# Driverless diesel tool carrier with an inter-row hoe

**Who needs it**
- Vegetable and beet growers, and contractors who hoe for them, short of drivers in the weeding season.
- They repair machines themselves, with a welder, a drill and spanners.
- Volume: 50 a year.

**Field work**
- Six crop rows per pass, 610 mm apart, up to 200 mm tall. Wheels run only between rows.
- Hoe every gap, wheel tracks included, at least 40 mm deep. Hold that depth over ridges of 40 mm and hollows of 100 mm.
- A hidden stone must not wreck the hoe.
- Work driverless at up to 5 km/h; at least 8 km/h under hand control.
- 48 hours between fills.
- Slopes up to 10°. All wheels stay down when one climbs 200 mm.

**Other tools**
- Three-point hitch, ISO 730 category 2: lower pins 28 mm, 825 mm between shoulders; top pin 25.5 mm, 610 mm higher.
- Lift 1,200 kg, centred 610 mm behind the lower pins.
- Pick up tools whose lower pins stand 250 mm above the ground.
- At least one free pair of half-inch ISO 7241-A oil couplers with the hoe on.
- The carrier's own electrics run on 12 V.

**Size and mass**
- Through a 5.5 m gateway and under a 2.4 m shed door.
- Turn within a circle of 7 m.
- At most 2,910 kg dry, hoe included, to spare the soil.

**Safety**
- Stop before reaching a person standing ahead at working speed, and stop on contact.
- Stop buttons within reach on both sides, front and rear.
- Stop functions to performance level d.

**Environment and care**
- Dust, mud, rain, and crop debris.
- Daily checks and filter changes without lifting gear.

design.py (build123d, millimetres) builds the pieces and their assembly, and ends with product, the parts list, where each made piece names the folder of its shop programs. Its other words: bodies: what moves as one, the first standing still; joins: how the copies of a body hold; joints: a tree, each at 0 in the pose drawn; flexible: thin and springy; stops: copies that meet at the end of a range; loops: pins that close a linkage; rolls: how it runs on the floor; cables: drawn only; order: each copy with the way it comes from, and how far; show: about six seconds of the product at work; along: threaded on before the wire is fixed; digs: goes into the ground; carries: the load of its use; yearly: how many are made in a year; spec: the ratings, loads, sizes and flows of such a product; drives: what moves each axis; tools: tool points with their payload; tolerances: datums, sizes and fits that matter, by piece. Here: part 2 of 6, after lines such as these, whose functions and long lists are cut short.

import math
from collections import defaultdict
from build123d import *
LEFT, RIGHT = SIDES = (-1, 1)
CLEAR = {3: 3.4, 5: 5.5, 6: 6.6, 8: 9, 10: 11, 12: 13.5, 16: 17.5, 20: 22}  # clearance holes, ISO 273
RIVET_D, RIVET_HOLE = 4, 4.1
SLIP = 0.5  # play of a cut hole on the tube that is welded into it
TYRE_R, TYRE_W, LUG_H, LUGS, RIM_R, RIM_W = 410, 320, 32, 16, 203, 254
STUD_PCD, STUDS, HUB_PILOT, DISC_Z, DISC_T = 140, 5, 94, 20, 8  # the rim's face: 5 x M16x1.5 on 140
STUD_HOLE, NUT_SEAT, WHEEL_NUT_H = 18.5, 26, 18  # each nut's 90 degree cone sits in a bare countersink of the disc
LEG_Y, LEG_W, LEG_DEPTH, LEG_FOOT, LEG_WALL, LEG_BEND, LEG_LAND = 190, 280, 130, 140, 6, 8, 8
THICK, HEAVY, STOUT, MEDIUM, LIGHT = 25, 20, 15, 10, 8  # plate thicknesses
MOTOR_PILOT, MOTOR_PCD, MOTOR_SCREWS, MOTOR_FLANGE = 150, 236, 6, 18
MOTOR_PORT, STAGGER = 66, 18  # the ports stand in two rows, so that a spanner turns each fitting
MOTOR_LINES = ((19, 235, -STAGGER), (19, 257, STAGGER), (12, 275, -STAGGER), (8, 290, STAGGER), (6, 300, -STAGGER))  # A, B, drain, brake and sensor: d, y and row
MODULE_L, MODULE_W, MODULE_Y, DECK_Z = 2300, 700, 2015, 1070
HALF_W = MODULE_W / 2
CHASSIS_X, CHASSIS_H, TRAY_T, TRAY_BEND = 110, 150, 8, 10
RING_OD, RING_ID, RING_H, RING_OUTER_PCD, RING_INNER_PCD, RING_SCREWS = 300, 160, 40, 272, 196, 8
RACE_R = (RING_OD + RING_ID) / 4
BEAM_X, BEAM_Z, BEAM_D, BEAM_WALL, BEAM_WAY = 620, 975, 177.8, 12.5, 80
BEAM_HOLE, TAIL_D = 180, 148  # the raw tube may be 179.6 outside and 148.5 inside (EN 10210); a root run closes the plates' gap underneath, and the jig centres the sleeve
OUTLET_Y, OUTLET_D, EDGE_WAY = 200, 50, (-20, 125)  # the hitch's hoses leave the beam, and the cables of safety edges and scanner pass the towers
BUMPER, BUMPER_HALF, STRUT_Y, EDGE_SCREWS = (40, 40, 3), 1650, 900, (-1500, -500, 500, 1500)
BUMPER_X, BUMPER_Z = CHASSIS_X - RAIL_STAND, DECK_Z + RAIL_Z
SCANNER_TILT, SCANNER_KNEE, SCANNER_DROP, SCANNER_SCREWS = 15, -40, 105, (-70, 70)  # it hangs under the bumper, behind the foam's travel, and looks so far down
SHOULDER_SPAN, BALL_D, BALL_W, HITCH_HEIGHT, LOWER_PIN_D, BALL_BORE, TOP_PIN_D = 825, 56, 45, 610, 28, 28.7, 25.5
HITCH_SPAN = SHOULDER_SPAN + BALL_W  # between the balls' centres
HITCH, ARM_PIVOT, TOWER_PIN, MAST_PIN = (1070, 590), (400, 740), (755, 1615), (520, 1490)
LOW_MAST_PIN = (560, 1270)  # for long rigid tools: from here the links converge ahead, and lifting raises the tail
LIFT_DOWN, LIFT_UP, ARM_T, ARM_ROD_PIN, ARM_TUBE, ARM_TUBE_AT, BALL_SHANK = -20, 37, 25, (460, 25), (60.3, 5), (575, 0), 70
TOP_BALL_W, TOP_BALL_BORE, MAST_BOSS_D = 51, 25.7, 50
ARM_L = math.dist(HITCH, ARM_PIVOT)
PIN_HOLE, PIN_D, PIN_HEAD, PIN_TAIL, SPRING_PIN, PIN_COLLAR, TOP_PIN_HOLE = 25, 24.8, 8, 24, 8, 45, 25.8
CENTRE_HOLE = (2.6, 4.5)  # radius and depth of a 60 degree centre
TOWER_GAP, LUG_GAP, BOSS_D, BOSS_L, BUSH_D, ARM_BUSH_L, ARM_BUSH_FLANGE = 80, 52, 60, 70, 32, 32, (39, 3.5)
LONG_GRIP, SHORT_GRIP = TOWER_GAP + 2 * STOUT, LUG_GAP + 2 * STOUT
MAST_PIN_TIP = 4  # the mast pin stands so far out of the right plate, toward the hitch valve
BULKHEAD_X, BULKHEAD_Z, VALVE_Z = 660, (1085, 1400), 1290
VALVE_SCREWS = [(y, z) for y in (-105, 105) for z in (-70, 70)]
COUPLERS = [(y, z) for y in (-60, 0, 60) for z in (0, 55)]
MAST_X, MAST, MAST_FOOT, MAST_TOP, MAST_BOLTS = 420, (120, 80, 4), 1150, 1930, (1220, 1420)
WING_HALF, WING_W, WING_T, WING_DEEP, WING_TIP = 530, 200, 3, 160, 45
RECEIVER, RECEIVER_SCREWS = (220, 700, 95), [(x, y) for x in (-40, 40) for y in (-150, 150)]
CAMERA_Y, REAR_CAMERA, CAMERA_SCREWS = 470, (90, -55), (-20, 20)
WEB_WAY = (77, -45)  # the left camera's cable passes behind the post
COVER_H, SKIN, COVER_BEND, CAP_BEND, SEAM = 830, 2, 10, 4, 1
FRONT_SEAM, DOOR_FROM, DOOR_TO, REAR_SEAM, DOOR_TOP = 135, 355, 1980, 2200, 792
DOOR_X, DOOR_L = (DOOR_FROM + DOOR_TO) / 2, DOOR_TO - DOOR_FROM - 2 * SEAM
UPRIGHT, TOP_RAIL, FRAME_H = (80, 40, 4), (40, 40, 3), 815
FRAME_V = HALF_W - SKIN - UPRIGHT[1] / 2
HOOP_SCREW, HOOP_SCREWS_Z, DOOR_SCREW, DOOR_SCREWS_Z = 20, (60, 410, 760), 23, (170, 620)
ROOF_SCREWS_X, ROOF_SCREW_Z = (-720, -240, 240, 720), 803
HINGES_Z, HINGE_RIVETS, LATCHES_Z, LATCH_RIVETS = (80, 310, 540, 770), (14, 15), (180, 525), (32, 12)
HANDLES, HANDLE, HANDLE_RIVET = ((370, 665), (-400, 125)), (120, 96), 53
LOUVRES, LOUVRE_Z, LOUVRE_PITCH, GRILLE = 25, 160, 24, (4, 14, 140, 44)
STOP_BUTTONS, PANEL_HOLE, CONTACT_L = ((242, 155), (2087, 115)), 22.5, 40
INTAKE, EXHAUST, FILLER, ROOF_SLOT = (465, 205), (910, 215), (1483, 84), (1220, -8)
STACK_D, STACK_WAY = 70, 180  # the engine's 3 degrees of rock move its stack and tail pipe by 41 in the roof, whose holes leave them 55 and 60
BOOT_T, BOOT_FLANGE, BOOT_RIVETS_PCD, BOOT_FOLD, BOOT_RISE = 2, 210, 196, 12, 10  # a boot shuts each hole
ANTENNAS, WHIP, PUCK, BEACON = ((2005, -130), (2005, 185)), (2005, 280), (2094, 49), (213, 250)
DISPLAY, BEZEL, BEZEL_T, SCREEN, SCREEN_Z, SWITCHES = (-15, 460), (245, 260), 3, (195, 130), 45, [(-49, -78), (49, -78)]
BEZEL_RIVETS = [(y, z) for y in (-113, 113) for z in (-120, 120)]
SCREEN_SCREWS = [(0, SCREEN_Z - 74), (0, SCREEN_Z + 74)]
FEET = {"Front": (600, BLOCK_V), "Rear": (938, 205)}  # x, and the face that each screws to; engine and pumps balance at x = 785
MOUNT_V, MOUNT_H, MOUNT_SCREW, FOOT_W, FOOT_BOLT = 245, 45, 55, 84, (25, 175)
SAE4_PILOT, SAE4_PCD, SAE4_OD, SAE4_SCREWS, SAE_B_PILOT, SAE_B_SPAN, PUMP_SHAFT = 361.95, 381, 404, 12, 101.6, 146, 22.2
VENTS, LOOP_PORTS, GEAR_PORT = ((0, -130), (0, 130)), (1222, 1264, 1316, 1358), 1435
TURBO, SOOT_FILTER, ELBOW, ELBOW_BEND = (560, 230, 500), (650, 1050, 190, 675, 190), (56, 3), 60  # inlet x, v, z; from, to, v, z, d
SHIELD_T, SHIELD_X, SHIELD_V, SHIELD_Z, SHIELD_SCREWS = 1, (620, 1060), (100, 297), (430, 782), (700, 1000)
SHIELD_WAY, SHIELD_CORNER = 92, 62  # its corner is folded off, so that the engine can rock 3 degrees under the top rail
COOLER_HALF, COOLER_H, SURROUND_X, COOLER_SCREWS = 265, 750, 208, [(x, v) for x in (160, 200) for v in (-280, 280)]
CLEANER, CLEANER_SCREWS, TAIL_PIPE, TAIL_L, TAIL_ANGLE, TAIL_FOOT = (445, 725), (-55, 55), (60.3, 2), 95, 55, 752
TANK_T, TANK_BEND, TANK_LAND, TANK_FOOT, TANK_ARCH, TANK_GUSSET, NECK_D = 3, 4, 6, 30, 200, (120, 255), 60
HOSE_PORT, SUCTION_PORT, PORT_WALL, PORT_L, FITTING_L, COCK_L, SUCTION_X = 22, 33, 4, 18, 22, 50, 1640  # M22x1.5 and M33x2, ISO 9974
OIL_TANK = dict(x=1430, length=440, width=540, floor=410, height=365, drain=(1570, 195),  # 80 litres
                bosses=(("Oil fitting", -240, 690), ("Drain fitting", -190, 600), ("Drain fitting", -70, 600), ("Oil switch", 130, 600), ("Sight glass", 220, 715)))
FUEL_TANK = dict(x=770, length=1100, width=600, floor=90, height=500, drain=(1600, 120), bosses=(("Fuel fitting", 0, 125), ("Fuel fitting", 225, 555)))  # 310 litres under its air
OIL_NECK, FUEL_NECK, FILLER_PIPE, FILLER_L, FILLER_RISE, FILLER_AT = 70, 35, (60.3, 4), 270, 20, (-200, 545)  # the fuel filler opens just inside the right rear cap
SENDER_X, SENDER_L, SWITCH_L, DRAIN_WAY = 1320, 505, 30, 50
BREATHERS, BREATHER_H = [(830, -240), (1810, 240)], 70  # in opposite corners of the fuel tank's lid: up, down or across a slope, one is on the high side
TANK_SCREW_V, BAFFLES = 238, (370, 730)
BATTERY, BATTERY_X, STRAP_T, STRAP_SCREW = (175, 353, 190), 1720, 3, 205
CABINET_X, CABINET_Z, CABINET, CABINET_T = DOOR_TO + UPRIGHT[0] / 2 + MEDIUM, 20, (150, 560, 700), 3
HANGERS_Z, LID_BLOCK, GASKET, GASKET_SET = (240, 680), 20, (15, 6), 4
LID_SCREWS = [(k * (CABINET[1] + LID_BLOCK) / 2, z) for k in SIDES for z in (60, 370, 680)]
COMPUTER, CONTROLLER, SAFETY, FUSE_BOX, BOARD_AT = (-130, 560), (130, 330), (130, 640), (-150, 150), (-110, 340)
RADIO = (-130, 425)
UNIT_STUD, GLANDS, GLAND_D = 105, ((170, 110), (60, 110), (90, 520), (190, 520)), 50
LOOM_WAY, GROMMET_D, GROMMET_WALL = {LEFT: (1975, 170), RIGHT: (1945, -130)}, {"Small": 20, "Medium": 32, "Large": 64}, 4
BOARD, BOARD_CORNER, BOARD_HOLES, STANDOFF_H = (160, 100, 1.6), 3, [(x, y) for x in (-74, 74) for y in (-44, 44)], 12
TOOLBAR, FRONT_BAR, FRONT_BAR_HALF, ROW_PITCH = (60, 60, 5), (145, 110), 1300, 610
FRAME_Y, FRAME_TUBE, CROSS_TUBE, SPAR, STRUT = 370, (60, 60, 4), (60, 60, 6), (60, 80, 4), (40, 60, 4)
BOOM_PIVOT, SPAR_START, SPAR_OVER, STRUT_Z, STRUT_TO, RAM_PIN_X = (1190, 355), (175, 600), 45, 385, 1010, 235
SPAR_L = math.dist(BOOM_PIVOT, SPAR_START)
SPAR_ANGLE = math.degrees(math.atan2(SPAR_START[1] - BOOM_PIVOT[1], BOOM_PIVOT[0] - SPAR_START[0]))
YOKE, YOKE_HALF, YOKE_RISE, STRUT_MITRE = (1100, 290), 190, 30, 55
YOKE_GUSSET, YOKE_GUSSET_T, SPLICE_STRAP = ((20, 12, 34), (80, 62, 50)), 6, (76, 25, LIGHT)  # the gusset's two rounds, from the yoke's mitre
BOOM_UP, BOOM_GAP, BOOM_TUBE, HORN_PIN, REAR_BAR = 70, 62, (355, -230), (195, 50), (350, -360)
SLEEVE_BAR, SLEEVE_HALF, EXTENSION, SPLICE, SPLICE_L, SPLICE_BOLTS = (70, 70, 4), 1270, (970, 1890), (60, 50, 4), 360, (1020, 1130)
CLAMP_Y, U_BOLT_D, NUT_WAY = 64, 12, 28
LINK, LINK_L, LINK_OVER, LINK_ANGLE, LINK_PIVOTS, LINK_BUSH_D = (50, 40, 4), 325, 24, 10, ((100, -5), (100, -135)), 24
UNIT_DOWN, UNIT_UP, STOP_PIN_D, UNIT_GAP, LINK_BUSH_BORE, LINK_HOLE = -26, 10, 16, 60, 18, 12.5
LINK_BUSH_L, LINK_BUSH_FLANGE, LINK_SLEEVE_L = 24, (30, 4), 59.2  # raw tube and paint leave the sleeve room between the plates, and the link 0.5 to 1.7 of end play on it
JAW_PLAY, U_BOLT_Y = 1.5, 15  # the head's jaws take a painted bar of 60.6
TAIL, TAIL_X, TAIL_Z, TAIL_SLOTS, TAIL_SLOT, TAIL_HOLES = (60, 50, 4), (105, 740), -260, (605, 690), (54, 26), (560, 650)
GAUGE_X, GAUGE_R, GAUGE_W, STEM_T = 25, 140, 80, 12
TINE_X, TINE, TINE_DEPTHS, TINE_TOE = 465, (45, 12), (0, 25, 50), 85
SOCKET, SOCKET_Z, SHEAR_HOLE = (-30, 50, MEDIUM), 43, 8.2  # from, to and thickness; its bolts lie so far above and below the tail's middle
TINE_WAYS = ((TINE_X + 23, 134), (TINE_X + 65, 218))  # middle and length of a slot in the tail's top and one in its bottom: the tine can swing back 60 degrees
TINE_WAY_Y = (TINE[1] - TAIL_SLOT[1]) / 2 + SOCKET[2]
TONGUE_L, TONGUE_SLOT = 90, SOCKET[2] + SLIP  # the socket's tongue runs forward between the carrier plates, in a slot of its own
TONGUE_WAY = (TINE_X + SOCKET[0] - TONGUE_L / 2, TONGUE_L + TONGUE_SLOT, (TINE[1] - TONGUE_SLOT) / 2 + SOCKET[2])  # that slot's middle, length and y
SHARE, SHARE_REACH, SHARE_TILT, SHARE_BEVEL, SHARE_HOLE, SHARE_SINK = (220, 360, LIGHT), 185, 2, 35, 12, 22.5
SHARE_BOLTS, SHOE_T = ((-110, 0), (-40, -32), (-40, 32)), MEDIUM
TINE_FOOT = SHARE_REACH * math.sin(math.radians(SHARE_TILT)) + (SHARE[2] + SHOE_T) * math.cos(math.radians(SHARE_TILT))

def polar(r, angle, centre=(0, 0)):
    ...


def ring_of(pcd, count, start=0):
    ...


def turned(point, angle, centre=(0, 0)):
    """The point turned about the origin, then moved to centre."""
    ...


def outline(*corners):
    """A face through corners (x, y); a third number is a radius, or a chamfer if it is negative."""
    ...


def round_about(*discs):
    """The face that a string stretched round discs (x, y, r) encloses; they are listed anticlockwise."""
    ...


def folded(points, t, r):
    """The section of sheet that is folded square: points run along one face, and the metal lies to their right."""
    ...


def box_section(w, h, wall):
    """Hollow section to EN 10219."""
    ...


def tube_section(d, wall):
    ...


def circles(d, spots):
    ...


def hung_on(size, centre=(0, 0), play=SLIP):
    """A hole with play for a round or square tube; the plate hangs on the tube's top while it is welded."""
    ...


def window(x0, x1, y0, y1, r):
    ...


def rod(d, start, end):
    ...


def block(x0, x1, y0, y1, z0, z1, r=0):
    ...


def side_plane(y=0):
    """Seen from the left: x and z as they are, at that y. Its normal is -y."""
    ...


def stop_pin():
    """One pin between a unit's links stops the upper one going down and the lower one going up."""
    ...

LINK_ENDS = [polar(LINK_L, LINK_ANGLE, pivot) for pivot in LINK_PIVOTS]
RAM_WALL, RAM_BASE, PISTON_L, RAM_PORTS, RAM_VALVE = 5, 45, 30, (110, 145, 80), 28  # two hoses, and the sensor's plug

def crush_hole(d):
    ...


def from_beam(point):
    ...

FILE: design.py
def make_tower_plate():
    pivot, top = from_beam(ARM_PIVOT), from_beam(TOWER_PIN)
    with BuildPart() as plate:
        with BuildSketch(side_plane()):
            add(round_about((*pivot, 50), (0, 0, 120), (*top, 45)))
            add(hung_on(BEAM_D, play=BEAM_HOLE - BEAM_D), mode=Mode.SUBTRACT)
            add(circles(PIN_HOLE, [pivot, top]), mode=Mode.SUBTRACT)
            add(circles(20, [EDGE_WAY]), mode=Mode.SUBTRACT)
        extrude(amount=STOUT / 2, both=True)
    return plate.part


def make_mast_plate():
    pin, x = from_beam(MAST_PIN), MAST_X - BEAM_X
    with BuildPart() as plate:
        with BuildSketch(side_plane()):
            add(round_about((0, 0, 120), (*pin, 45), (x - 20, pin[1], 45), (x - 20, MAST_FOOT - BEAM_Z + 20, 45)))
            add(hung_on(BEAM_D, play=BEAM_HOLE - BEAM_D), mode=Mode.SUBTRACT)
            add(circles(TOP_PIN_HOLE, [pin, from_beam(LOW_MAST_PIN)]), mode=Mode.SUBTRACT)
            add(circles(CLEAR[16], [from_beam((MAST_X, z)) for z in MAST_BOLTS]), mode=Mode.SUBTRACT)
        extrude(amount=STOUT / 2, both=True)
    return plate.part


def make_mast_boss(bore=TOP_PIN_HOLE):
    """Welded inside the mast plates, so that the top link's ball has 1 of play; reamed in line with them after welding"""
    length = (TOWER_GAP - LUG_GAP) / 2
    with BuildPart() as boss:
        with BuildSketch(Plane.XZ):
            add(outline((bore / 2, 0), (MAST_BOSS_D / 2, 0), (MAST_BOSS_D / 2, length, -1), (bore / 2, length)))
        revolve(axis=Axis.Z)
    return boss.part


def make_bulkhead():
    """The hitch valve hangs on its front; the couplers stand through it."""
    with BuildPart() as plate:
        with BuildSketch(Plane.YZ):
            add(window(LONG_GRIP / 2 - OUTLET_Y, (HITCH_SPAN - LONG_GRIP) / 2 - OUTLET_Y, BULKHEAD_Z[0] - VALVE_Z, BULKHEAD_Z[1] - VALVE_Z, 8))
            add(circles(CLEAR[8], VALVE_SCREWS), mode=Mode.SUBTRACT)
            add(circles(38, COUPLERS), mode=Mode.SUBTRACT)
        extrude(amount=LIGHT)
    return plate.part


def make_bumper_strut():
    x, z = from_beam((BUMPER_X, BUMPER_Z))
    with BuildPart() as strut:
        with BuildSketch(side_plane()):
            add(round_about((0, 0, BEAM_HOLE / 2 + 18), (x + 10, z, 22)))
            add(hung_on(BEAM_D, play=BEAM_HOLE - BEAM_D), mode=Mode.SUBTRACT)
            with Locations((x, z)):
                Rectangle(BUMPER[0], 2 * BUMPER[1], mode=Mode.SUBTRACT)
            add(round_about((-152, 0, 50), (x + 140, z, 12)), mode=Mode.SUBTRACT)
        extrude(amount=MEDIUM / 2, both=True)
    return strut.part


def make_bumper():
    with BuildPart() as bumper:
        extrude(side_plane() * box_section(*BUMPER), BUMPER_HALF, both=True)
        extrude(Plane.YZ * circles(CLEAR[6], [(y, 0) for y in EDGE_SCREWS]), -BUMPER[0], mode=Mode.SUBTRACT)
        extrude(Plane.YZ * circles(12, [(y, 0) for y in EDGE_SCREWS]), BUMPER[0], mode=Mode.SUBTRACT)  # the screws' heads pass
    return bumper.part


def scanner_seat(tilt=SCANNER_TILT):
    """On the pad's face, from the middle of the bumper: z looks ahead and down, and x runs down the pad."""
    return Plane((BUMPER[0] / 2, 0, SCANNER_KNEE), x_dir=(0, 0, -1), z_dir=(-1, 0, 0)).rotated((0, -tilt, 0)).location * Pos(SCANNER_DROP, 0, 0)


def make_scanner_pad(tilt=SCANNER_TILT):
    """Welded behind the bumper; its bend aims the scanner at the ground ahead"""
    knee, seat = (BUMPER[0] / 2, SCANNER_KNEE), scanner_seat(tilt)
    tip = polar(SCANNER_DROP + SCANNER_SCREWS[1] + 12, tilt - 90, knee)
    with BuildPart() as pad:
        extrude(side_plane() * folded([tip, knee, (knee[0], BUMPER[1] / 2 - 8)], LIGHT, TRAY_BEND), 30, both=True)
        extrude(seat * circles(6, [(x, 0) for x in SCANNER_SCREWS]), -LIGHT, mode=Mode.SUBTRACT)
    return pad.part


# ---------------------------------------------------------------- hitch and mast

def make_lift_arm():
    """Cranked to pass under the beam"""
    end = ARM_L - BALL_SHANK
    with BuildPart() as arm:
        with BuildSketch(side_plane()):
            add(outline((-50, -42, 35), (260, -76, 200), (480, -56, 200), (end, -45), (end, 30), (500, 66, 100), (425, 66, 60), (335, 16, 80), (200, 16, 150), (20, 55, 50), (-50, 42, 35)))
            add(hung_on(BOSS_D), mode=Mode.SUBTRACT)
            add(circles(BUSH_D, [ARM_ROD_PIN]), mode=Mode.SUBTRACT)
        extrude(amount=ARM_T / 2, both=True)
    return arm.part


def make_arm_boss(bore=BUSH_D):
    """Turned with a smaller bore; both are reamed in one line after welding"""
    lead = 1 + (BUSH_D - bore) / 2
    with BuildPart() as boss:
        with BuildSketch(Plane.XZ):
            add(outline((bore / 2, 0, -lead), (BOSS_D / 2, 0), (BOSS_D / 2, BOSS_L, -1), (bore / 2, BOSS_L, -lead)))
        revolve(axis=Axis.Z)
    return boss.part


def make_arm_tube():
    """Makes both arms lift as one"""
    with BuildPart() as tube:
        extrude(side_plane() * tube_section(*ARM_TUBE), (HITCH_SPAN - ARM_T) / 2, both=True)
    return tube.part


def spring_pin_at(grip):
    return grip + PIN_TAIL / 2


def make_pin(d, grip, cross_at=None):
    """A headed pin that a spring pin or linch pin keeps in; z = 0 lies on the near plate."""
    head, end = round(d) / 2 + 5, grip + PIN_TAIL
    with BuildPart() as pin:
        with BuildSketch(Plane.XZ):
            add(outline((0, -PIN_HEAD), (head, -PIN_HEAD), (head, -1, -0.5), (d / 2, -1, 1), (d / 2, end, -2), (CENTRE_HOLE[0], end), (0, end - CENTRE_HOLE[1])))
        revolve(axis=Axis.Z)
        extrude(Plane.YZ * circles(SPRING_PIN, [(0, cross_at or spring_pin_at(grip))]), d, both=True, mode=Mode.SUBTRACT)
    return pin.part


def make_mast_pin():
    """The hitch valve stands close to the right plate, so this pin goes in from the left, through its collar, and is locked under its head; z = 0 lies on that collar"""
    return make_pin(TOP_PIN_D, LONG_GRIP + MAST_PIN_TIP, spring_pin_at(0))


def make_pin_collar(bore):
    """Welded on a fork's far side, or on the mast's near one; the cross pin through it keeps the pin from turning in the plates"""
    with BuildPart() as collar:
        with BuildSketch(Plane.XZ):
            add(outline((bore / 2, 0), (PIN_COLLAR / 2, 0), (PIN_COLLAR / 2, PIN_TAIL, -1), (bore / 2, PIN_TAIL)))
        revolve(axis=Axis.Z)
        extrude(Plane.YZ * circles(SPRING_PIN, [(0, spring_pin_at(0))]), PIN_COLLAR, both=True, mode=Mode.SUBTRACT)
    return collar.part


def make_mast_post():
    with BuildPart() as post:
        extrude(Plane.XY.offset(MAST_FOOT) * box_section(*MAST), MAST_TOP - WING_T - MAST_FOOT)
        extrude(side_plane() * circles(crush_hole(16), [(0, z) for z in MAST_BOLTS]), MAST[1], both=True, mode=Mode.SUBTRACT)
    return post.part


def make_mast_web():
    """Ties the wing's flanges to the post"""
    half = WING_W / 2 - WING_T
    with BuildPart() as web:
        with BuildSketch(side_plane()):
            add(outline((-half, 10 - WING_DEEP), (half, 10 - WING_DEEP), (half, -WING_T, -6), (-half, -WING_T, -6)))
            add(circles(GROMMET_D["Small"], [WEB_WAY]), mode=Mode.SUBTRACT)
        extrude(amount=WING_T / 2, both=True)
    return web.part


def make_mast_wing():
    """Carries the receiver and the cameras."""
    half = WING_W / 2
    with BuildPart() as wing:
        extrude(side_plane() * folded([(-half, -WING_DEEP), (-half, 0), (half, 0), (half, -WING_DEEP)], WING_T, TANK_BEND), WING_HALF, both=True)
        for s in SIDES:
            taper = outline((s * 110, -WING_DEEP), (s * 210, -WING_TIP - 20), (s * WING_HALF, -WING_TIP), (s * WING_HALF, -WING_DEEP))
            extrude(Plane.YZ * taper, WING_W, both=True, mode=Mode.SUBTRACT)
        with BuildSketch():
            add(circles(CLEAR[8], RECEIVER_SCREWS))
            add(circles(CLEAR[6], [(x, s * CAMERA_Y) for x in CAMERA_SCREWS for s in SIDES]))
            add(circles(30, [(0, 90)]))  # the receiver's plug
        extrude(amount=-WING_T, mode=Mode.SUBTRACT)
        extrude(Plane.YZ * circles(CLEAR[6], [(REAR_CAMERA[0] + y, REAR_CAMERA[1]) for y in CAMERA_SCREWS]), WING_W, mode=Mode.SUBTRACT)
    return wing.part


# ---------------------------------------------------------------- covers

def pan(depth, width, height, t, r):
    """A face at x = 0 with four flanges toward +x. Their corners close to 0.3 beyond a square relief."""
    half, zone = width / 2, t + r
    with BuildPart() as shell:
        sides = folded([(depth, -half), (0, -half), (0, half), (depth, half)], t, r)
        extrude(Plane.XY.offset(zone) * sides, height - 2 * zone, dir=(0, 0, 1))
        ends = folded([(depth, 0), (0, 0), (0, height), (depth, height)], t, r)
        extrude(side_plane() * ends, half - zone, both=True)
        for k in SIDES:
            add(block(zone + t, depth, k * (half - t / 2) - t / 2, k * (half - t / 2) + t / 2, t + 0.3, height - t - 0.3))
        for z in (0, height - t):
            add(block(zone + t, depth, t - half, half - t, z, z + t))
    return shell.part


def fitting_holes(seam, way, hinged):
    """Rivet holes (x, z) of the hinges or the latches, on one side of a seam."""
    levels, (x, z) = (HINGES_Z, HINGE_RIVETS) if hinged else (LATCHES_Z, LATCH_RIVETS)
    return [(seam + way * x, level + k * z) for level in levels for k in SIDES]


def make_hoop(s, front):
    """Front caps hinge on the inner side and rear caps on the outer; the stop button is on the outer side."""
    x0, x1 = (FRONT_SEAM, DOOR_FROM) if front else (DOOR_TO, REAR_SEAM)
    seam, way, screw_x = (x0, 1, x1 - HOOP_SCREW) if front else (x1, -1, x0 + HOOP_SCREW)
    on_top = {(RIGHT, True): [BEACON], (LEFT, False): [*ANTENNAS, WHIP, PUCK]}.get((s, front))
    with BuildPart() as hoop:
        section = folded([(-HALF_W, SEAM), (-HALF_W, COVER_H), (HALF_W, COVER_H), (HALF_W, SEAM)], SKIN, COVER_BEND)
        extrude(Plane.YZ.offset(x0 + SEAM) * section, x1 - x0 - 2 * SEAM, dir=(1, 0, 0))
        for k in SIDES:
            with BuildSketch(side_plane(k * HALF_W)):
                add(circles(CLEAR[6], [(screw_x, z) for z in HOOP_SCREWS_Z]))
                add(circles(RIVET_HOLE, fitting_holes(seam, way, (k > 0) == front)))
                if k < 0:
                    add(circles(PANEL_HOLE, [STOP_BUTTONS[not front]]))
            extrude(amount=SKIN, both=True, mode=Mode.SUBTRACT)
        if on_top:
            extrude(Plane.XY.offset(COVER_H) * circles(16.5, on_top), -SKIN, mode=Mode.SUBTRACT)
        if s == RIGHT:
            mirror(about=Plane.XZ, mode=Mode.REPLACE)
    return hoop.part


def make_cooler_surround():
    """Closes the left front hoop round the cooler, so that the fan can't draw its own hot air back"""
    half, top, v, z, foot = HALF_W - SKIN, COVER_H - SKIN, COOLER_HALF + 3, COOLER_H + 3, 14
    with BuildPart() as surround:
        with BuildSketch(Plane.YZ):
            add(outline((-half, foot), (-v, foot), (-v, z, 3), (v, z, 3), (v, foot), (half, foot), (half, top, -COVER_BEND), (-half, top, -COVER_BEND)))
        extrude(amount=SKIN)
    return surround.part


def make_firewall():
    """Welded to the left rear posts: it keeps the engine's hot, dusty air from the cabinet"""
    half, top, v, z = FRAME_V + 8, COVER_H - 25, FRAME_V - TOP_RAIL[0] / 2 - 3, FRAME_H - TOP_RAIL[1] - 3
    with BuildPart() as wall:
        with BuildSketch(Plane.YZ):
            add(outline((-half, 0), (half, 0), (half, z), (v, z, 3), (v, top), (-v, top), (-v, z, 3), (-half, z)))
            add(circles(GROMMET_D["Large"], [GLANDS[1]]), mode=Mode.SUBTRACT)
        extrude(amount=SKIN)
    return wall.part


def make_front_cap(s):
    """Louvred at the sides; the cooler breathes through its face"""
    columns, rows, across, up = GRILLE
    with BuildPart() as cap:
        with Locations((0, 0, SEAM)):
            add(pan(FRONT_SEAM - SEAM, MODULE_W, COVER_H - SEAM, SKIN, CAP_BEND))
        with BuildSketch(side_plane()):
            with Locations(*[(55, LOUVRE_Z + k * LOUVRE_PITCH) for k in range(LOUVRES)]):
                SlotOverall(62, 9, rotation=30)
        extrude(amount=MODULE_W, both=True, mode=Mode.SUBTRACT)
        with BuildSketch(Plane.YZ):
            with Locations((0, COVER_H / 2)), GridLocations(across, up, columns, rows):
                SlotOverall(across - 16, up - 16)
        extrude(amount=SKIN, mode=Mode.SUBTRACT)
        for k in SIDES:
            extrude(side_plane(k * HALF_W) * circles(RIVET_HOLE, fitting_holes(FRONT_SEAM, -1, k == -s)), SKIN, both=True, mode=Mode.SUBTRACT)
    return cap.part


def make_rear_cap(s):
    """Its face lies at x = 0; the left one takes the display."""
    v, z = DISPLAY
    with BuildPart() as cap:
        with Locations(Pos(0, 0, SEAM) * Rot(0, 0, 180)):
            add(pan(MODULE_L - REAR_SEAM - SEAM, MODULE_W, COVER_H - SEAM, SKIN, CAP_BEND))
        for k in SIDES:
            extrude(side_plane(k * HALF_W) * circles(RIVET_HOLE, fitting_holes(REAR_SEAM - MODULE_L, 1, k == s)), SKIN, both=True, mode=Mode.SUBTRACT)
        if s == LEFT:
            with BuildSketch(Plane.YZ):
                add(window(v - 106, v + 106, z - 108, z + 126, 6))
                add(circles(RIVET_HOLE, [(v + a, z + b) for a, b in BEZEL_RIVETS]))
            extrude(amount=-SKIN, mode=Mode.SUBTRACT)
    return cap.part


def boot_rivets(centre):
    return [turned(spot, 0, centre) for spot in ring_of(BOOT_RIVETS_PCD, 4, 45)]


def make_roof(s):
    with BuildPart() as roof:
        section = folded([(-HALF_W, DOOR_TOP + SEAM), (-HALF_W, COVER_H), (HALF_W, COVER_H), (HALF_W, DOOR_TOP + SEAM)], SKIN, COVER_BEND)
        extrude(Plane.YZ.offset(DOOR_X) * section, DOOR_L / 2, both=True)
        extrude(side_plane() * circles(CLEAR[6], [(DOOR_X + x, ROOF_SCREW_Z) for x in ROOF_SCREWS_X]), MODULE_W, both=True, mode=Mode.SUBTRACT)
        if s == LEFT:
            with BuildSketch(Plane.XY.offset(COVER_H)):
                add(circles(STACK_WAY, [INTAKE, EXHAUST]))
                add(circles(RIVET_HOLE, boot_rivets(INTAKE) + boot_rivets(EXHAUST)))
                add(circles(NECK_D + 10, [FILLER]))
                with Locations(ROOF_SLOT):
                    SlotOverall(200, 8)
            extrude(amount=-SKIN, mode=Mode.SUBTRACT)
    return roof.part


DOOR_SCREWS = [(k * (DOOR_L / 2 + SEAM - DOOR_SCREW), z) for k in SIDES for z in DOOR_SCREWS_Z]


def make_door():
    """Lifts off by its two handles. Its outer face is y = 0; a return along the bottom stiffens it."""
    foot, zone = 4, SKIN + CAP_BEND
    with BuildPart() as door:
        with BuildSketch(side_plane()):
            add(outline((-DOOR_L / 2, foot + zone), (DOOR_L / 2, foot + zone), (DOOR_L / 2, DOOR_TOP - SEAM, 3), (-DOOR_L / 2, DOOR_TOP - SEAM, 3)))
            add(circles(CLEAR[8], DOOR_SCREWS), mode=Mode.SUBTRACT)
            with Locations(*HANDLES):
                RectangleRounded(HANDLE[0] - 28, HANDLE[1] - 18, 6, mode=Mode.SUBTRACT)
            add(circles(RIVET_HOLE, [(x + k * HANDLE_RIVET, z) for x, z in HANDLES for k in SIDES]), mode=Mode.SUBTRACT)
        extrude(amount=-SKIN)
        extrude(Plane.YZ * folded([(28, foot), (0, foot), (0, 30)], SKIN, CAP_BEND), DOOR_L / 2 - UPRIGHT[0] / 2 - 5, both=True)
    return door.part


def make_bezel():
    with BuildPart() as bezel:
        with BuildSketch(Plane.YZ):
            RectangleRounded(*BEZEL, 10)
            with Locations((0, SCREEN_Z)):
                RectangleRounded(*SCREEN, 4, mode=Mode.SUBTRACT)
            add(circles(PANEL_HOLE, SWITCHES), mode=Mode.SUBTRACT)
            add([circles(RIVET_HOLE, BEZEL_RIVETS), circles(CLEAR[5], SCREEN_SCREWS)], mode=Mode.SUBTRACT)
        extrude(amount=BEZEL_T)
    return bezel.part


# ---------------------------------------------------------------- under the covers

def make_engine_foot(end):
    """From a rubber mount (the origin) up to the side of the block or of the flywheel housing"""
    block_y, (bolt_x, bolt_z) = FEET[end][1] - MOUNT_V, FOOT_BOLT
    with BuildPart() as foot:
        extrude(Plane.YZ * folded([(35, 0), (block_y, 0), (block_y, bolt_z - MOUNT_H + 25)], MEDIUM, 12), FOOT_W / 2, both=True)
        extrude(circles(CLEAR[12], [(0, 0)]), MEDIUM, mode=Mode.SUBTRACT)
        extrude(side_plane() * circles(CLEAR[12], [(k * bolt_x, bolt_z - MOUNT_H) for k in SIDES]), -block_y, mode=Mode.SUBTRACT)
    return foot.part

def make_pump_plate():
    """SAE 4 flywheel housing on one side, SAE B two-bolt pump flange on the other"""
    with BuildPart() as plate:
        Cylinder(SAE4_OD / 2, STOUT, align=(Align.CENTER, Align.CENTER, Align.MAX))
        extrude(circles(SAE4_PILOT - 0.1, [(0, 0)]), HEAVY - STOUT)
        Hole(SAE_B_PILOT / 2)
        with PolarLocations(SAE4_PCD / 2, SAE4_SCREWS, 15):
            Hole(CLEAR[10] / 2)
        with PolarLocations(SAE_B_SPAN / 2, 2):
            Hole(6)
        with Locations(*VENTS):
            Hole(CLEAR[6] / 2)
    return plate.part


def make_tail_pipe():
    """Two of them, welded at their mitres, make the elbow on the roof."""
    with BuildPart() as pipe:
        extrude(tube_section(*TAIL_PIPE), 2 * TAIL_L)
        split(bisect_by=Plane((0, 0, TAIL_L), z_dir=(math.tan(math.radians(TAIL_ANGLE / 2)), 0, 1)), keep=Keep.BOTTOM)
    return pipe.part


def make_heat_shield():
    """Stands off the particle filter and the turbocharger, toward the roof, the inner door and the air cleaner"""
    (x0, x1), (v0, v1), (low, top), (*_, v, z, d) = SHIELD_X, SHIELD_V, SHIELD_Z, SOOT_FILTER
    ridge, eave, zone = v1 - SHIELD_CORNER, top - SHIELD_CORNER, 2 * (SHIELD_T + SKIN)
    near, far = (EXHAUST[1] + k * SHIELD_WAY / 2 for k in SIDES)
    lip = top + ridge - far
    with BuildPart() as shield:
        extrude(Plane.YZ.offset(x0 + 10) * folded([(v0, top), (ridge, top), (v1, eave), (v1, low)], SHIELD_T, SKIN), x1 - x0 - 10, dir=(1, 0, 0))
        extrude(side_plane(v0) * folded([(x0, top - 20), (x0, top), (x0 + 20, top)], SHIELD_T, SKIN), ridge - zone - v0, dir=(0, 1, 0))
        extrude(Plane.YZ.offset(x0) * outline((v0, z - d / 2), (v1 - 10, z - d / 2), (v1 - 10, eave), (ridge - zone, top - zone), (v0, top - zone)), SHIELD_T)
        way = outline((near, top + 5), (near, lip - 15), (far - 15, lip - 15), (far + 15, lip + 15), (far + 15, top + 5))  # the exhaust passes
        extrude(Plane.YZ.offset(EXHAUST[0]) * way, SHIELD_WAY / 2, both=True, mode=Mode.SUBTRACT)
        extrude(Plane.XY.offset(top) * circles(CLEAR[6], [(x, v) for x in SHIELD_SCREWS]), -SHIELD_T, mode=Mode.SUBTRACT)
        extrude(side_plane(v1) * circles(CLEAR[6], [(x, z) for x in SHIELD_SCREWS]), SHIELD_T, mode=Mode.SUBTRACT)
    return shield.part


def boss_hole(d):
    return d + 2 * PORT_WALL + SLIP


def make_tank_shell(tank, s):
    """It drains through its floor, and the pumps draw through the oil tank's"""
    half, floor, top, (x, v) = tank["width"] / 2, tank["floor"], tank["floor"] + tank["height"], tank["drain"]
    with BuildPart() as shell:
        extrude(Plane.YZ * folded([(half, top), (half, floor), (-half, floor), (-half, top)], TANK_T, TANK_BEND), tank["length"], dir=(1, 0, 0))
        with BuildSketch(Plane.XY.offset(floor)):
            add(circles(boss_hole(HOSE_PORT), [(x - tank["x"], -s * v)]))
            if tank is OIL_TANK:
                add(circles(boss_hole(SUCTION_PORT), [(SUCTION_X - tank["x"], 0)]))
        extrude(amount=TANK_T, mode=Mode.SUBTRACT)
    return shell.part


def make_tank_lid(tank):
    """Takes the oil tank's neck, or the fuel tank's level sender and breathers"""
    d, spots, s = (NECK_D - 8, [FILLER], LEFT) if tank is OIL_TANK else (boss_hole(HOSE_PORT), [(SENDER_X, 0), *BREATHERS], RIGHT)
    with BuildPart() as lid:
        with BuildSketch():
            Rectangle(tank["length"], tank["width"] + 2 * TANK_LAND, align=(Align.MIN, Align.CENTER))
            add(circles(d, [(x - tank["x"], -s * v) for x, v in spots]), mode=Mode.SUBTRACT)
        extrude(amount=TANK_T)
    return lid.part


def make_tank_end(tank, s, front):
    """Closes the tank and stands on the deck on two feet, which point to -x; the front one takes the bosses, and the fuel tank's back the filler"""
    half, top = tank["width"] / 2 + TANK_LAND, tank["floor"] + tank["height"] + TANK_T + TANK_LAND
    with BuildPart() as end:
        extrude(side_plane() * folded([(0, top), (0, 0), (-TANK_FOOT - 25, 0)], TANK_T, TANK_BEND), half, both=True)
        extrude(Plane.YZ * window(-TANK_ARCH, TANK_ARCH, -60, tank["floor"] - 30, 30), -2 * TANK_FOOT, mode=Mode.SUBTRACT)
        extrude(circles(CLEAR[8], [(-TANK_T - TANK_FOOT, k * TANK_SCREW_V) for k in SIDES]), TANK_T, mode=Mode.SUBTRACT)
        if front:
            extrude(Plane.YZ * circles(boss_hole(HOSE_PORT), [(-s * v, z) for _, v, z in tank["bosses"]]), -TANK_T, mode=Mode.SUBTRACT)
        elif tank is FUEL_TANK:
            extrude(Plane.YZ * circles(NECK_D - 8, [(s * FILLER_AT[0], FILLER_AT[1])]), -TANK_T, mode=Mode.SUBTRACT)
    return end.part


def make_tank_gusset(tank):
    """Braces a leg against the tank's floor"""
    with BuildPart() as gusset:
        with BuildSketch(side_plane()):
            add(outline((0, 8), (8, 8), (TANK_GUSSET[0], tank["floor"] - 8), (TANK_GUSSET[0], tank["floor"]), (0, tank["floor"], -8)))
        extrude(amount=TANK_T / 2, both=True)
    return gusset.part


def make_baffle():
    half, height = FUEL_TANK["width"] / 2 - TANK_T, FUEL_TANK["height"] - TANK_T - 40
    with BuildPart() as baffle:
        with BuildSketch(Plane.YZ):
            add(outline((-half, 0, -50), (half, 0, -50), (half, height), (-half, height)))
            add(circles(120, [(k * half / 2, height / 2) for k in SIDES]), mode=Mode.SUBTRACT)
        extrude(amount=TANK_T)
    return baffle.part


def make_filler_pipe():
    """Rises from the fuel tank's back to the rear cap, so that a nozzle goes in from outside"""
    with BuildPart() as pipe:
        extrude(Plane.YZ.offset(-50) * tube_section(*FILLER_PIPE), FILLER_L + 50)
        split(bisect_by=mitre(0, FILLER_RISE), keep=Keep.TOP)
    return pipe.part


def make_tank_boss(d):
    """Tapped for a hose's fitting, which seals on its face"""
    bore, spigot, flange = d / 2, d / 2 + PORT_WALL, d / 2 + PORT_WALL + 5
    with BuildPart() as boss:
        with BuildSketch(Plane.XZ):
            add(outline((bore, -TANK_T), (spigot, -TANK_T), (spigot, 0), (flange, 0), (flange, PORT_L, -1), (bore, PORT_L)))
        revolve(axis=Axis.Z)
    return boss.part


def make_battery_tray():
    """Its lips and the strap shut the battery in"""
    half = (BATTERY[0] + SLIP) / 2
    with BuildPart() as tray:
        extrude(side_plane() * folded([(-half, 32), (-half, STRAP_T), (half, STRAP_T), (half, 32)], STRAP_T, TANK_BEND), STRAP_SCREW + 18, both=True)
        extrude(circles(CLEAR[8], [(0, k * STRAP_SCREW) for k in SIDES]), STRAP_T, mode=Mode.SUBTRACT)
    return tray.part


def make_battery_strap():
    half, top, tip = (BATTERY[1] + SLIP) / 2, BATTERY[2], STRAP_SCREW + 18
    with BuildPart() as strap:
        extrude(Plane.YZ * folded([(tip, 0), (half, 0), (half, top), (-half, top), (-half, 0), (-tip, 0)], STRAP_T, TANK_BEND), 25, both=True)
        extrude(circles(CLEAR[8], [(0, k * STRAP_SCREW) for k in SIDES]), STRAP_T, mode=Mode.SUBTRACT)
    return strap.part


def unit_studs(place):
    return [(place[0] + k * UNIT_STUD, place[1]) for k in SIDES]


BOARD_SCREWS = [(BOARD_AT[0] + x, BOARD_AT[1] + y) for x, y in BOARD_HOLES]


def make_cabinet():
    """Back and sides in one fold. It opens to the rear, behind the left rear cap"""
    depth, half, height = CABINET[0], CABINET[1] / 2, CABINET[2] - 2 * CABINET_T
    with BuildPart() as cabinet:
        section = folded([(depth, -half), (0, -half), (0, half), (depth, half)], CABINET_T, CAP_BEND)
        extrude(Plane.XY.offset(CABINET_Z + CABINET_T) * section, height, dir=(0, 0, 1))
        with BuildSketch(Plane.YZ):
            add(circles(5, [spot for unit in (COMPUTER, CONTROLLER, SAFETY, FUSE_BOX, RADIO) for spot in unit_studs(unit)]))
            add(circles(4.2, BOARD_SCREWS))
            add(circles(GLAND_D + SLIP, GLANDS))
        extrude(amount=CABINET_T, mode=Mode.SUBTRACT)
    return cabinet.part


def make_cabinet_end():
    """Roof and floor of the cabinet, welded tight all round"""
    depth, half, corner = CABINET[0], CABINET[1] / 2, CABINET_T + CAP_BEND
    with BuildPart() as end:
        extrude(outline((0, -half, corner), (depth, -half), (depth, half), (0, half, corner)), CABINET_T)
    return end.part


def make_cabinet_hanger():
    """Welded across the cabinet's back, and screwed to the rear posts"""
    with BuildPart() as hanger:
        with BuildSketch(Plane.YZ):
            RectangleRounded(2 * FRAME_V + 28, 40, 6)
            add(circles(CLEAR[8], [(k * FRAME_V, 0) for k in SIDES]), mode=Mode.SUBTRACT)
        extrude(amount=-MEDIUM)
    return hanger.part


def make_lid_block():
    """Welded outside the gasket; the lid bears on it when the foam is squeezed by a third"""
    with BuildPart() as lid_block:
        Box(LID_BLOCK, LID_BLOCK, LID_BLOCK, align=(Align.CENTER, Align.CENTER, Align.MAX))
        Hole(3)
    return lid_block.part


def make_cabinet_lid():
    """x = 0 is its inner face; returns stiffen its top and bottom"""
    low, high = CABINET_Z - 12, CABINET_Z + CABINET[2] + 12
    with BuildPart() as lid:
        extrude(side_plane() * folded([(-20, low), (0, low), (0, high), (-20, high)], SKIN, CAP_BEND), CABINET[1] / 2 + LID_BLOCK + 2, both=True)
        extrude(Plane.YZ * circles(CLEAR[6], LID_SCREWS), SKIN, mode=Mode.SUBTRACT)
    return lid.part


def make_stop_board():
    """The safety controller's three pairs of force-guided relays, and the drivers of brakes, beacon and fuel pump"""
    with BuildPart() as board:
        with BuildSketch():
            RectangleRounded(*BOARD[:2], BOARD_CORNER)
            add(circles(3.2, BOARD_HOLES), mode=Mode.SUBTRACT)
        extrude(amount=BOARD[2])
    return board.part


# ---------------------------------------------------------------- hoe frame and boom

def make_cross_tube(section, half):
    with BuildPart() as tube:
        extrude(side_plane() * box_section(*section), half, both=True)
    return tube.part


POST_L = HITCH_HEIGHT - FRONT_BAR[1] - (TOOLBAR[1] + FRAME_TUBE[1]) / 2
HEAD_HALF, BOOM_HALF = FRAME_Y + FRAME_TUBE[0] / 2, FRAME_Y + SHORT_GRIP / 2 + 8
STRUT_FROM = FRONT_BAR[0] - FRAME_TUBE[0] / 2
YOKE_L = (FRAME_Y - SPAR[0] / 2 - YOKE_HALF) / math.cos(math.radians(YOKE_RISE))


def mitre(x, angle):
    """A saw cut through the x axis, leaning so that x grows with z."""
    return Plane((x, 0, 0), z_dir=(1, 0, -math.tan(math.radians(angle))))


def make_mitred_tube(section, length, start=0, end=0):
    with BuildPart() as tube:
        extrude(Plane.YZ.offset(-100) * box_section(*section), length + 200)
        split(bisect_by=mitre(0, start), keep=Keep.TOP)
        split(bisect_by=mitre(length, end), keep=Keep.BOTTOM)
    return tube.part


def make_spar():
    """Runs from the headstock down to the boom's pivot."""
    with BuildPart() as spar:
        add(make_mitred_tube(SPAR, SPAR_L + SPAR_OVER, start=-SPAR_ANGLE))
        extrude(side_plane() * circles(BUSH_D, [(SPAR_L, 0)]), SPAR[0], both=True, mode=Mode.SUBTRACT)
    return spar.part


def make_yoke_gusset():
    """Laps the mitre between the yoke and a horn, on their rear faces."""
    small, large = YOKE_GUSSET
    with BuildPart() as gusset:
        with BuildSketch(Plane.YZ):
            add(round_about(small, large))
            add(circles(CLEAR[12], [((small[0] + large[0]) / 2, (small[1] + large[1]) / 2)]), mode=Mode.SUBTRACT)  # for a plug weld
        extrude(amount=YOKE_GUSSET_T / 2, both=True)
    return gusset.part


def make_lower_lug():
    x, z = FRONT_BAR
    with BuildPart() as lug:
        with BuildSketch(side_plane()):
            add(round_about((0, 0, 40), (x + 10, z - 50, 18), (x + 10, z - 20, 18), (x - 40, z + 8, 18)))
            with Locations((x, z)):
                Rectangle(*TOOLBAR[:2], mode=Mode.SUBTRACT)
            Circle(BALL_BORE / 2, mode=Mode.SUBTRACT)
        extrude(amount=STOUT / 2, both=True)
    return lug.part


def make_top_lug():
    """Top link in front, boom cylinder behind."""
    with BuildPart() as lug:
        with BuildSketch(side_plane()):
            add(round_about((0, 0, 36), (FRONT_BAR[0], 0, 56), (RAM_PIN_X, 0, 36), (FRONT_BAR[0], 0, 56)))
            add(hung_on(CROSS_TUBE, (FRONT_BAR[0], 0)), mode=Mode.SUBTRACT)
            Circle(TOP_PIN_HOLE / 2, mode=Mode.SUBTRACT)
            add(circles(PIN_HOLE, [(RAM_PIN_X, 0)]), mode=Mode.SUBTRACT)
        extrude(amount=STOUT / 2, both=True)
    return lug.part


BOOM_FOOT = REAR_BAR[1] + SLEEVE_BAR[1] / 2 + MEDIUM


def make_boom_plate():
    x, z = BOOM_TUBE
    with BuildPart() as plate:
        with BuildSketch(side_plane()):
            add(outline((-52, 0, 25), (x - 100, z - 20, 60), (x - 55, BOOM_FOOT), (x + 48, BOOM_FOOT), (x + 48, z + 40, 30), (0, 52, 25)))
            add(round_about((130, -80, 7), (x - 85, z + 42, 20)), mode=Mode.SUBTRACT)
            add(hung_on(CROSS_TUBE, BOOM_TUBE), mode=Mode.SUBTRACT)
            Circle(PIN_HOLE / 2, mode=Mode.SUBTRACT)
        extrude(amount=MEDIUM / 2, both=True)
    return plate.part


def make_horn_plate():
    along = lambda share: [a + share * (b - a) for a, b in zip(HORN_PIN, BOOM_TUBE)]
    with BuildPart() as plate:
        with BuildSketch(side_plane()):
            add(round_about((*HORN_PIN, 34), (*BOOM_TUBE, 58)))
            add(hung_on(CROSS_TUBE, BOOM_TUBE), mode=Mode.SUBTRACT)
            add(circles(PIN_HOLE, [HORN_PIN]), mode=Mode.SUBTRACT)
            add(round_about((*along(0.25), 9), (*along(0.68), 19)), mode=Mode.SUBTRACT)
        extrude(amount=STOUT / 2, both=True)
    return plate.part


def u_bolt_leg(bar):
    return (bar[0] + U_BOLT_D + 1) / 2


def make_boom_pad():
    with BuildPart() as pad:
        with BuildSketch():
            RectangleRounded(125, 2 * CLAMP_Y + 40, 10)
            add(circles(CLEAR[12], [(k * u_bolt_leg(SLEEVE_BAR), s * CLAMP_Y) for k in SIDES for s in SIDES]), mode=Mode.SUBTRACT)
        extrude(amount=MEDIUM)
    return pad.part


def make_rear_toolbar():
    """The nuts of the splices pass its bottom wall and bear on the extensions"""
    bolts = [(0, s * y) for s in SIDES for y in SPLICE_BOLTS]
    with BuildPart() as tube:
        add(make_cross_tube(SLEEVE_BAR, SLEEVE_HALF))
        extrude(circles(CLEAR[12], bolts), SLEEVE_BAR[1], mode=Mode.SUBTRACT)
        extrude(circles(NUT_WAY, bolts), -SLEEVE_BAR[1], mode=Mode.SUBTRACT)
    return tube.part


def make_spliced_tube(section, y0, y1):
    """The rear toolbar's extensions and splice blocks."""
    with BuildPart() as tube:
        extrude(side_plane(y1) * box_section(*section), y1 - y0)
        extrude(circles(crush_hole(12), [(0, y) for y in SPLICE_BOLTS]), section[1], both=True, mode=Mode.SUBTRACT)
    return tube.part


def make_splice_strap():
    """Lies across a splice block, between its bolts."""
    with BuildPart() as strap:
        with BuildSketch():
            RectangleRounded(*SPLICE_STRAP[:2], 4)
        extrude(amount=SPLICE_STRAP[2])
    return strap.part


# ---------------------------------------------------------------- hoe unit

def make_head_plate():
    """Its jaw takes the toolbar, and keeps the unit in line with the rows."""
    bar, jaw, (pin_x, pin_z) = TOOLBAR[1] / 2, (TOOLBAR[0] + JAW_PLAY) / 2, stop_pin()
    with BuildPart() as plate:
        with BuildSketch(side_plane()):
            add(outline((-jaw, -bar, 5), (-jaw, 5, -3), (-55, 5, 8), (-75, -bar, 15), (-75, -75, 15), (30, -115, 30), (75, -163, 15), (130, -163, 20), (pin_x + 24, pin_z - 18, 15),
                        (pin_x + 24, pin_z + 18, 15), (135, 24, 20), (jaw, 24, -3), (jaw, -bar, 5)))
            add(circles(LINK_HOLE, LINK_PIVOTS), mode=Mode.SUBTRACT)
            add(hung_on(STOP_PIN_D, (pin_x, pin_z)), mode=Mode.SUBTRACT)
            with Locations((110, -70)):
                SlotOverall(80, 34, mode=Mode.SUBTRACT)
        extrude(amount=LIGHT / 2, both=True)
    return plate.part


def make_head_pad():
    """Two U-bolts draw it against the toolbar."""
    with BuildPart() as pad:
        with BuildSketch():
            Rectangle(116, UNIT_GAP)
            add(circles(CLEAR[12], [(k * u_bolt_leg(TOOLBAR), j * U_BOLT_Y) for k in SIDES for j in SIDES]), mode=Mode.SUBTRACT)
        extrude(amount=-MEDIUM)
    return pad.part


def make_stop_pin():
    with BuildPart() as pin:
        extrude(circles(STOP_PIN_D, [(0, 0)]), UNIT_GAP / 2 + LIGHT + 4, both=True)
    return pin.part


def make_link():
    with BuildPart() as link:
        extrude(Plane.YZ.offset(-LINK_OVER) * box_section(*LINK), LINK_L + 2 * LINK_OVER)
        extrude(side_plane() * circles(LINK_BUSH_D, [(0, 0), (LINK_L, 0)]), LINK[0], both=True, mode=Mode.SUBTRACT)
        extrude(circles(22, [(LINK_L * k / 6, 0) for k in (1, 3, 4, 5)]), LINK[1], both=True, mode=Mode.SUBTRACT)
    return link.part


def make_link_sleeve():
    """The bolt draws two plates onto it, and the link's bushes turn on it; the plates are drawn as welded"""
    journal = LINK_BUSH_BORE / 2 - 0.09
    with BuildPart() as sleeve:
        with BuildSketch(Plane.XZ):
            add(outline((LINK_HOLE / 2, 0), (journal, 0), (journal, LINK_SLEEVE_L, -0.5), (LINK_HOLE / 2, LINK_SLEEVE_L)))
        revolve(axis=Axis.Z)
    return sleeve.part


def make_carrier_plate():
    (x, upper), (_, lower) = LINK_ENDS
    foot = TAIL_Z - 12
    with BuildPart() as plate:
        with BuildSketch(side_plane()):
            add(outline((x - 45, upper + 30, 15), (x + 34, upper + 30, 20), (x + 30, lower - 10, 60), (x + 2, foot, 8), (x - 95, foot, 8), (x - 45, lower - 60, 60)))
            add(circles(LINK_HOLE, LINK_ENDS), mode=Mode.SUBTRACT)
            with Locations((x - 6, (upper + lower) / 2)):
                SlotOverall(64, 26, rotation=90, mode=Mode.SUBTRACT)
        extrude(amount=LIGHT / 2, both=True)
    return plate.part


def make_tail():
    """Carries the gauge wheel in front and the tine behind; the slots take further tools."""
    with BuildPart() as tail:
        extrude(Plane.YZ.offset(TAIL_X[0]) * box_section(*TAIL), TAIL_X[1] - TAIL_X[0])
        for k, (x, length) in zip((1, -1), TINE_WAYS):
            with BuildSketch():
                with Locations((x, TINE_WAY_Y)):
                    SlotOverall(length, TAIL_SLOT[1])
                with Locations((TONGUE_WAY[0], TONGUE_WAY[2])):
                    SlotOverall(TONGUE_WAY[1], TONGUE_SLOT)
            extrude(amount=k * TAIL[1], mode=Mode.SUBTRACT)
        extrude(side_plane() * circles(20, [(x, 0) for x in TAIL_HOLES]), TAIL[0], both=True, mode=Mode.SUBTRACT)
        with BuildSketch():
            with Locations(*[(x, 0) for x in TAIL_SLOTS]):
                SlotOverall(*TAIL_SLOT)
        extrude(amount=TAIL[1], mode=Mode.SUBTRACT)
    return tail.part


def make_tine_socket():
    """Stands through the tail, welded to its top and bottom. The tine is clamped on its face by a pivot bolt above and a shear bolt below.
    Its tongue is welded on both faces, and leads the 1.54 kNm at which that bolt shears into both of the tail's walls"""
    (x0, x1, t), wall, tip = SOCKET, TAIL[1] / 2 + 6, SOCKET_Z + 20
    with BuildPart() as socket:
        with BuildSketch(side_plane(TINE[1] / 2)):
            add(outline((x0 - TONGUE_L, -wall, 3), (x0, -wall, 15), (x0, -tip, 15), (20, -tip, 10), (x1, -wall),
                        (x1, wall), (20, tip, 10), (x0, tip, 15), (x0, wall, 15), (x0 - TONGUE_L, wall, 3)))
            add([circles(LINK_HOLE, [(0, SOCKET_Z)]), circles(SHEAR_HOLE, [(0, -SOCKET_Z)])], mode=Mode.SUBTRACT)
        extrude(amount=-t)
    return socket.part


def make_stem(bar_z):
    """Long enough for the gauge wheel to run on the floor under a toolbar at that height."""
    axle = (GAUGE_X, GAUGE_R - bar_z)
    with BuildPart() as stem:
        with BuildSketch(side_plane()):
            add(round_about((*axle, 24), (175, TAIL_Z - 6, 20), (127, TAIL_Z - 6, 20)))
            add(circles(CLEAR[16] - 1, [axle]), mode=Mode.SUBTRACT)
        extrude(amount=-STEM_T)
    return stem.part


def make_tine(bar_z):
    half, middle = TINE[0] / 2, bar_z + TAIL_Z - TINE_FOOT
    top, sole = middle + SOCKET_Z + TINE_DEPTHS[-1] + half, lambda x, z=0: turned((x, z), SHARE_TILT)
    with BuildPart() as tine:
        with BuildSketch(side_plane()):
            add(outline(sole(-TINE_TOE), sole(half - 6), (half, 40), (half, top, 15), (-half, top, 15), (-half, 55, 70), sole(-TINE_TOE, 10)))
            for d, z in ((LINK_HOLE, SOCKET_Z), (SHEAR_HOLE, -SOCKET_Z)):
                add(circles(d, [(0, middle + z + depth) for depth in TINE_DEPTHS]), mode=Mode.SUBTRACT)
        extrude(amount=TINE[1] / 2, both=True)
    return tine.part


def make_tine_shoe():
    """Welded under the tine; three M10 bolts hold the share to it"""
    nose, left, right = SHARE_BOLTS
    with BuildPart() as shoe:
        with BuildSketch():
            add(round_about((*nose, 18), (*left, 18), (8, 0, 16), (*right, 18)))
            add(circles(CLEAR[10], SHARE_BOLTS), mode=Mode.SUBTRACT)
        extrude(amount=SHOE_T)
    return shoe.part


SHARE_NOSE, SHARE_WINGS = (-SHARE_REACH, 0), [(SHARE[0] - SHARE_REACH - 25, k * SHARE[1] / 2) for k in SIDES]


def make_share():
    """A goosefoot, with both leading edges ground. It bolts under the tine's shoe, and is changed when worn"""
    (length, width, t), heel = SHARE, SHARE_BOLTS[1][0] + 30
    tip = length - SHARE_REACH
    with BuildPart() as share:
        with BuildSketch():
            add(outline(SHARE_NOSE, SHARE_WINGS[0], (tip, 30 - width / 2), (heel, -55, 20), (heel, 55, 20), (tip, width / 2 - 30), SHARE_WINGS[1]))
        extrude(amount=t)
        for k, wing in zip(SIDES, SHARE_WINGS):
            outward = (Vector(wing) - Vector(SHARE_NOSE)).normalized().cross(Vector(0, 0, -k))
            split(bisect_by=Plane((*SHARE_NOSE, 0), z_dir=outward * math.tan(math.radians(SHARE_BEVEL)) + Vector(0, 0, 1)), keep=Keep.BOTTOM)
        with Locations(*[Plane(spot, z_dir=(0, 0, -1)) for spot in SHARE_BOLTS]):
            CounterSinkHole(SHARE_HOLE / 2, SHARE_SINK / 2, counter_sink_angle=90)
    return share.part


# ---------------------------------------------------------------- bought: running gear

def make_tyre():
    """320/65 R16 with chevron lugs; its axis is y."""
    half, bead, base = TYRE_W / 2, RIM_W / 2, TYRE_R - LUG_H
    side = [(RIM_R, bead), (RIM_R + 20, bead), (265, half - 4, 60), (345, half - 4), (base, half - 40)]
    inside = [(base - 18, half - 48), (337, half - 22), (272, half - 22), (RIM_R + 26, bead - 20), (RIM_R, bead - 20)]
    flip = lambda corners: [(c[0], -c[1], *c[2:]) for c in corners[::-1]]
    with BuildPart() as lug:
        revolve(outline((base - 8, -30), (TYRE_R, -30), (TYRE_R, half), (332, half), (332, half - 10), (base - 8, half - 44)), axis=Axis.Y)
        extrude(Plane.XY.offset(-200) * outline((-14, -14), (16, -14), (92, 85), (124, half + 5), (90, half + 5), (62, 92)), 250, dir=(0, 0, -1), mode=Mode.INTERSECT)
        split(bisect_by=Rot(0, -15, 0) * Plane((0, half - 26, -TYRE_R), z_dir=(0, -1, 1.3)), keep=Keep.TOP)  # its shoulder
    with BuildPart() as tyre:
        revolve(outline(*side, *flip(side), *flip(inside), *inside), axis=Axis.Y)
        other = Rot(0, 180 / LUGS, 0) * lug.part.mirror(Plane.XZ)
        add([Rot(0, 360 * k / LUGS, 0) * one for k in range(LUGS) for one in (lug.part, other)])
    return tyre.part


def make_rim():
    """W10 x 16; z points to the robot's middle."""
    bead, well = RIM_W / 2, RIM_R - 22
    with BuildPart() as rim:
        with BuildSketch(Plane.XZ):
            add(outline((RIM_R + 18, bead + 6), (RIM_R + 18, bead), (RIM_R, bead), (RIM_R, 70), (well, 50), (well, -50), (RIM_R, -70), (RIM_R, -bead), (RIM_R + 18, -bead),
                        (RIM_R + 18, -bead - 6), (RIM_R - 5, -bead - 6, 6), (RIM_R - 5, -72), (well - 5, -52), (well - 5, 42), (150, 48, 30), (105, DISC_Z, 20), (HUB_PILOT / 2, DISC_Z),
                        (HUB_PILOT / 2, DISC_Z + DISC_T), (103, DISC_Z + DISC_T, 15), (148, 56, 30), (well - 5, 52), (RIM_R - 5, 72), (RIM_R - 5, bead + 6, 6)))
        revolve(axis=Axis.Z)
        with Locations((0, 0, DISC_Z + DISC_T)), PolarLocations(STUD_PCD / 2, STUDS):
            CounterSinkHole(STUD_HOLE / 2, NUT_SEAT / 2, depth=DISC_T, counter_sink_angle=90)
    return rim.part


NUT_CONE = (NUT_SEAT - STUD_HOLE) / 2


def make_wheel_nut():
    """z = 0 lies on the disc's face."""
    seat = NUT_SEAT / 2
    with BuildPart() as nut:
        revolve(Plane.XZ * outline((0, -NUT_CONE), (STUD_HOLE / 2, -NUT_CONE), (seat + 1.5, 1.5), (seat + 1.5, 4), (0, 4)), axis=Axis.Z)
        extrude(Plane.XY.offset(4) * hexagon(HEX[16][0]), WHEEL_NUT_H - 4)
        Hole(8)
    return nut.part


HUB_FACE = LEG_Y + DISC_Z


def make_motor_case():
    """Radial-piston motor: distributor and brake behind the flange, cam ring and bearing support before it; ports toward +y."""
    pilot = MOTOR_PILOT / 2 - 0.05
    with BuildPart() as case:
        with BuildSketch(Plane.XZ):
            add(outline((0, -120), (62, -120, -4), (62, -25), (pilot, -18), (pilot, 0), (130, 0), (130, MOTOR_FLANGE, -2), (104, MOTOR_FLANGE), (104, 100, 10),
                        (76, 115, 15), (66, HUB_FACE - 20), (35, HUB_FACE - 20), (35, 60), (0, 60)))
        revolve(axis=Axis.Z)
        add(block(-33, 33, 0, MOTOR_PORT, -119, -28, 3))
        add([rod(d, (x, MOTOR_PORT, LEG_Y - y), (x, MOTOR_PORT - 4, LEG_Y - y)) for d, y, x in MOTOR_LINES], mode=Mode.SUBTRACT)
        extrude(circles(CLEAR[12], ring_of(MOTOR_PCD, MOTOR_SCREWS, 30)), MOTOR_FLANGE, mode=Mode.SUBTRACT)
    return case.part


def make_motor_hub():
    with BuildPart() as hub:
        with BuildSketch(Plane.XZ):
            add(outline((0, 60.05), (34.97, 60.05), (34.97, HUB_FACE - 19), (88, HUB_FACE - 19, -2), (88, HUB_FACE), (HUB_PILOT / 2 - 0.1, HUB_FACE), (HUB_PILOT / 2 - 0.1, HUB_FACE + 22, -2), (0, HUB_FACE + 22)))
        revolve(axis=Axis.Z)
        extrude(Plane.XY.offset(HUB_FACE) * circles(16, ring_of(STUD_PCD, STUDS)), 30)
    return hub.part


def make_outer_ring():
    with BuildPart() as ring:
        with BuildSketch(Plane.XZ):
            add(outline((RACE_R, 5), (RING_OD / 2, 5, -1), (RING_OD / 2, RING_H, -1), (RACE_R, RING_H), (RACE_R, 26), (RACE_R + 6, 20), (RACE_R, 14)))
        revolve(axis=Axis.Z)
        with Locations(Plane((0, 0, 5), x_dir=(1, 0, 0), z_dir=(0, 0, -1))), PolarLocations(RING_OUTER_PCD / 2, RING_SCREWS, 180 / RING_SCREWS):
            CounterBoreHole(CLEAR[12] / 2, 10, 13)
    return ring.part


def make_inner_ring():
    race = RACE_R - 0.04
    with BuildPart() as ring:
        with BuildSketch(Plane.XZ):
            add(outline((RING_ID / 2, 0, -1), (race, 0), (race, 14), (race + 6, 20), (race, 26), (race, RING_H - 5), (RING_ID / 2, RING_H - 5, -1)))
        revolve(axis=Axis.Z)
        extrude(circles(12, ring_of(RING_INNER_PCD, RING_SCREWS)), 28, mode=Mode.SUBTRACT)
    return ring.part


def make_barrel(ram):
    """Along x from its eye; the holding valve with both ports sits on +z, and a pipe leads from it to the rod's end."""
    d, (closed, _, opened) = ram["bore"] + 2 * RAM_WALL, ram["spans"]
    with BuildPart() as barrel:
        add(rod(d, (RAM_BASE - 8, 0, 0), (ram["barrel"], 0, 0)))
        add(rod(56, (0, -ram["eye"] / 2, 0), (0, ram["eye"] / 2, 0)))
        add(block(0, RAM_BASE, -14, 14, -20, 20))
        add(block(RAM_PORTS[2] - 10, RAM_PORTS[1] + 20, -20, 20, 0, d / 2 + RAM_VALVE, 3))
        add(rod(10, (RAM_PORTS[1], 0, d / 2 + 3), (ram["barrel"] - 30, 0, d / 2 + 3)))
        add(rod(ram["bore"], (RAM_BASE, 0, 0), (RAM_BASE + PISTON_L + opened - closed, 0, 0)), mode=Mode.SUBTRACT)
        add(rod(ram["rod"] + 0.1, (RAM_BASE, 0, 0), (ram["barrel"], 0, 0)), mode=Mode.SUBTRACT)
        extrude(side_plane() * circles(ram["pin"], [(0, 0)]), ram["eye"], both=True, mode=Mode.SUBTRACT)
    return barrel.part
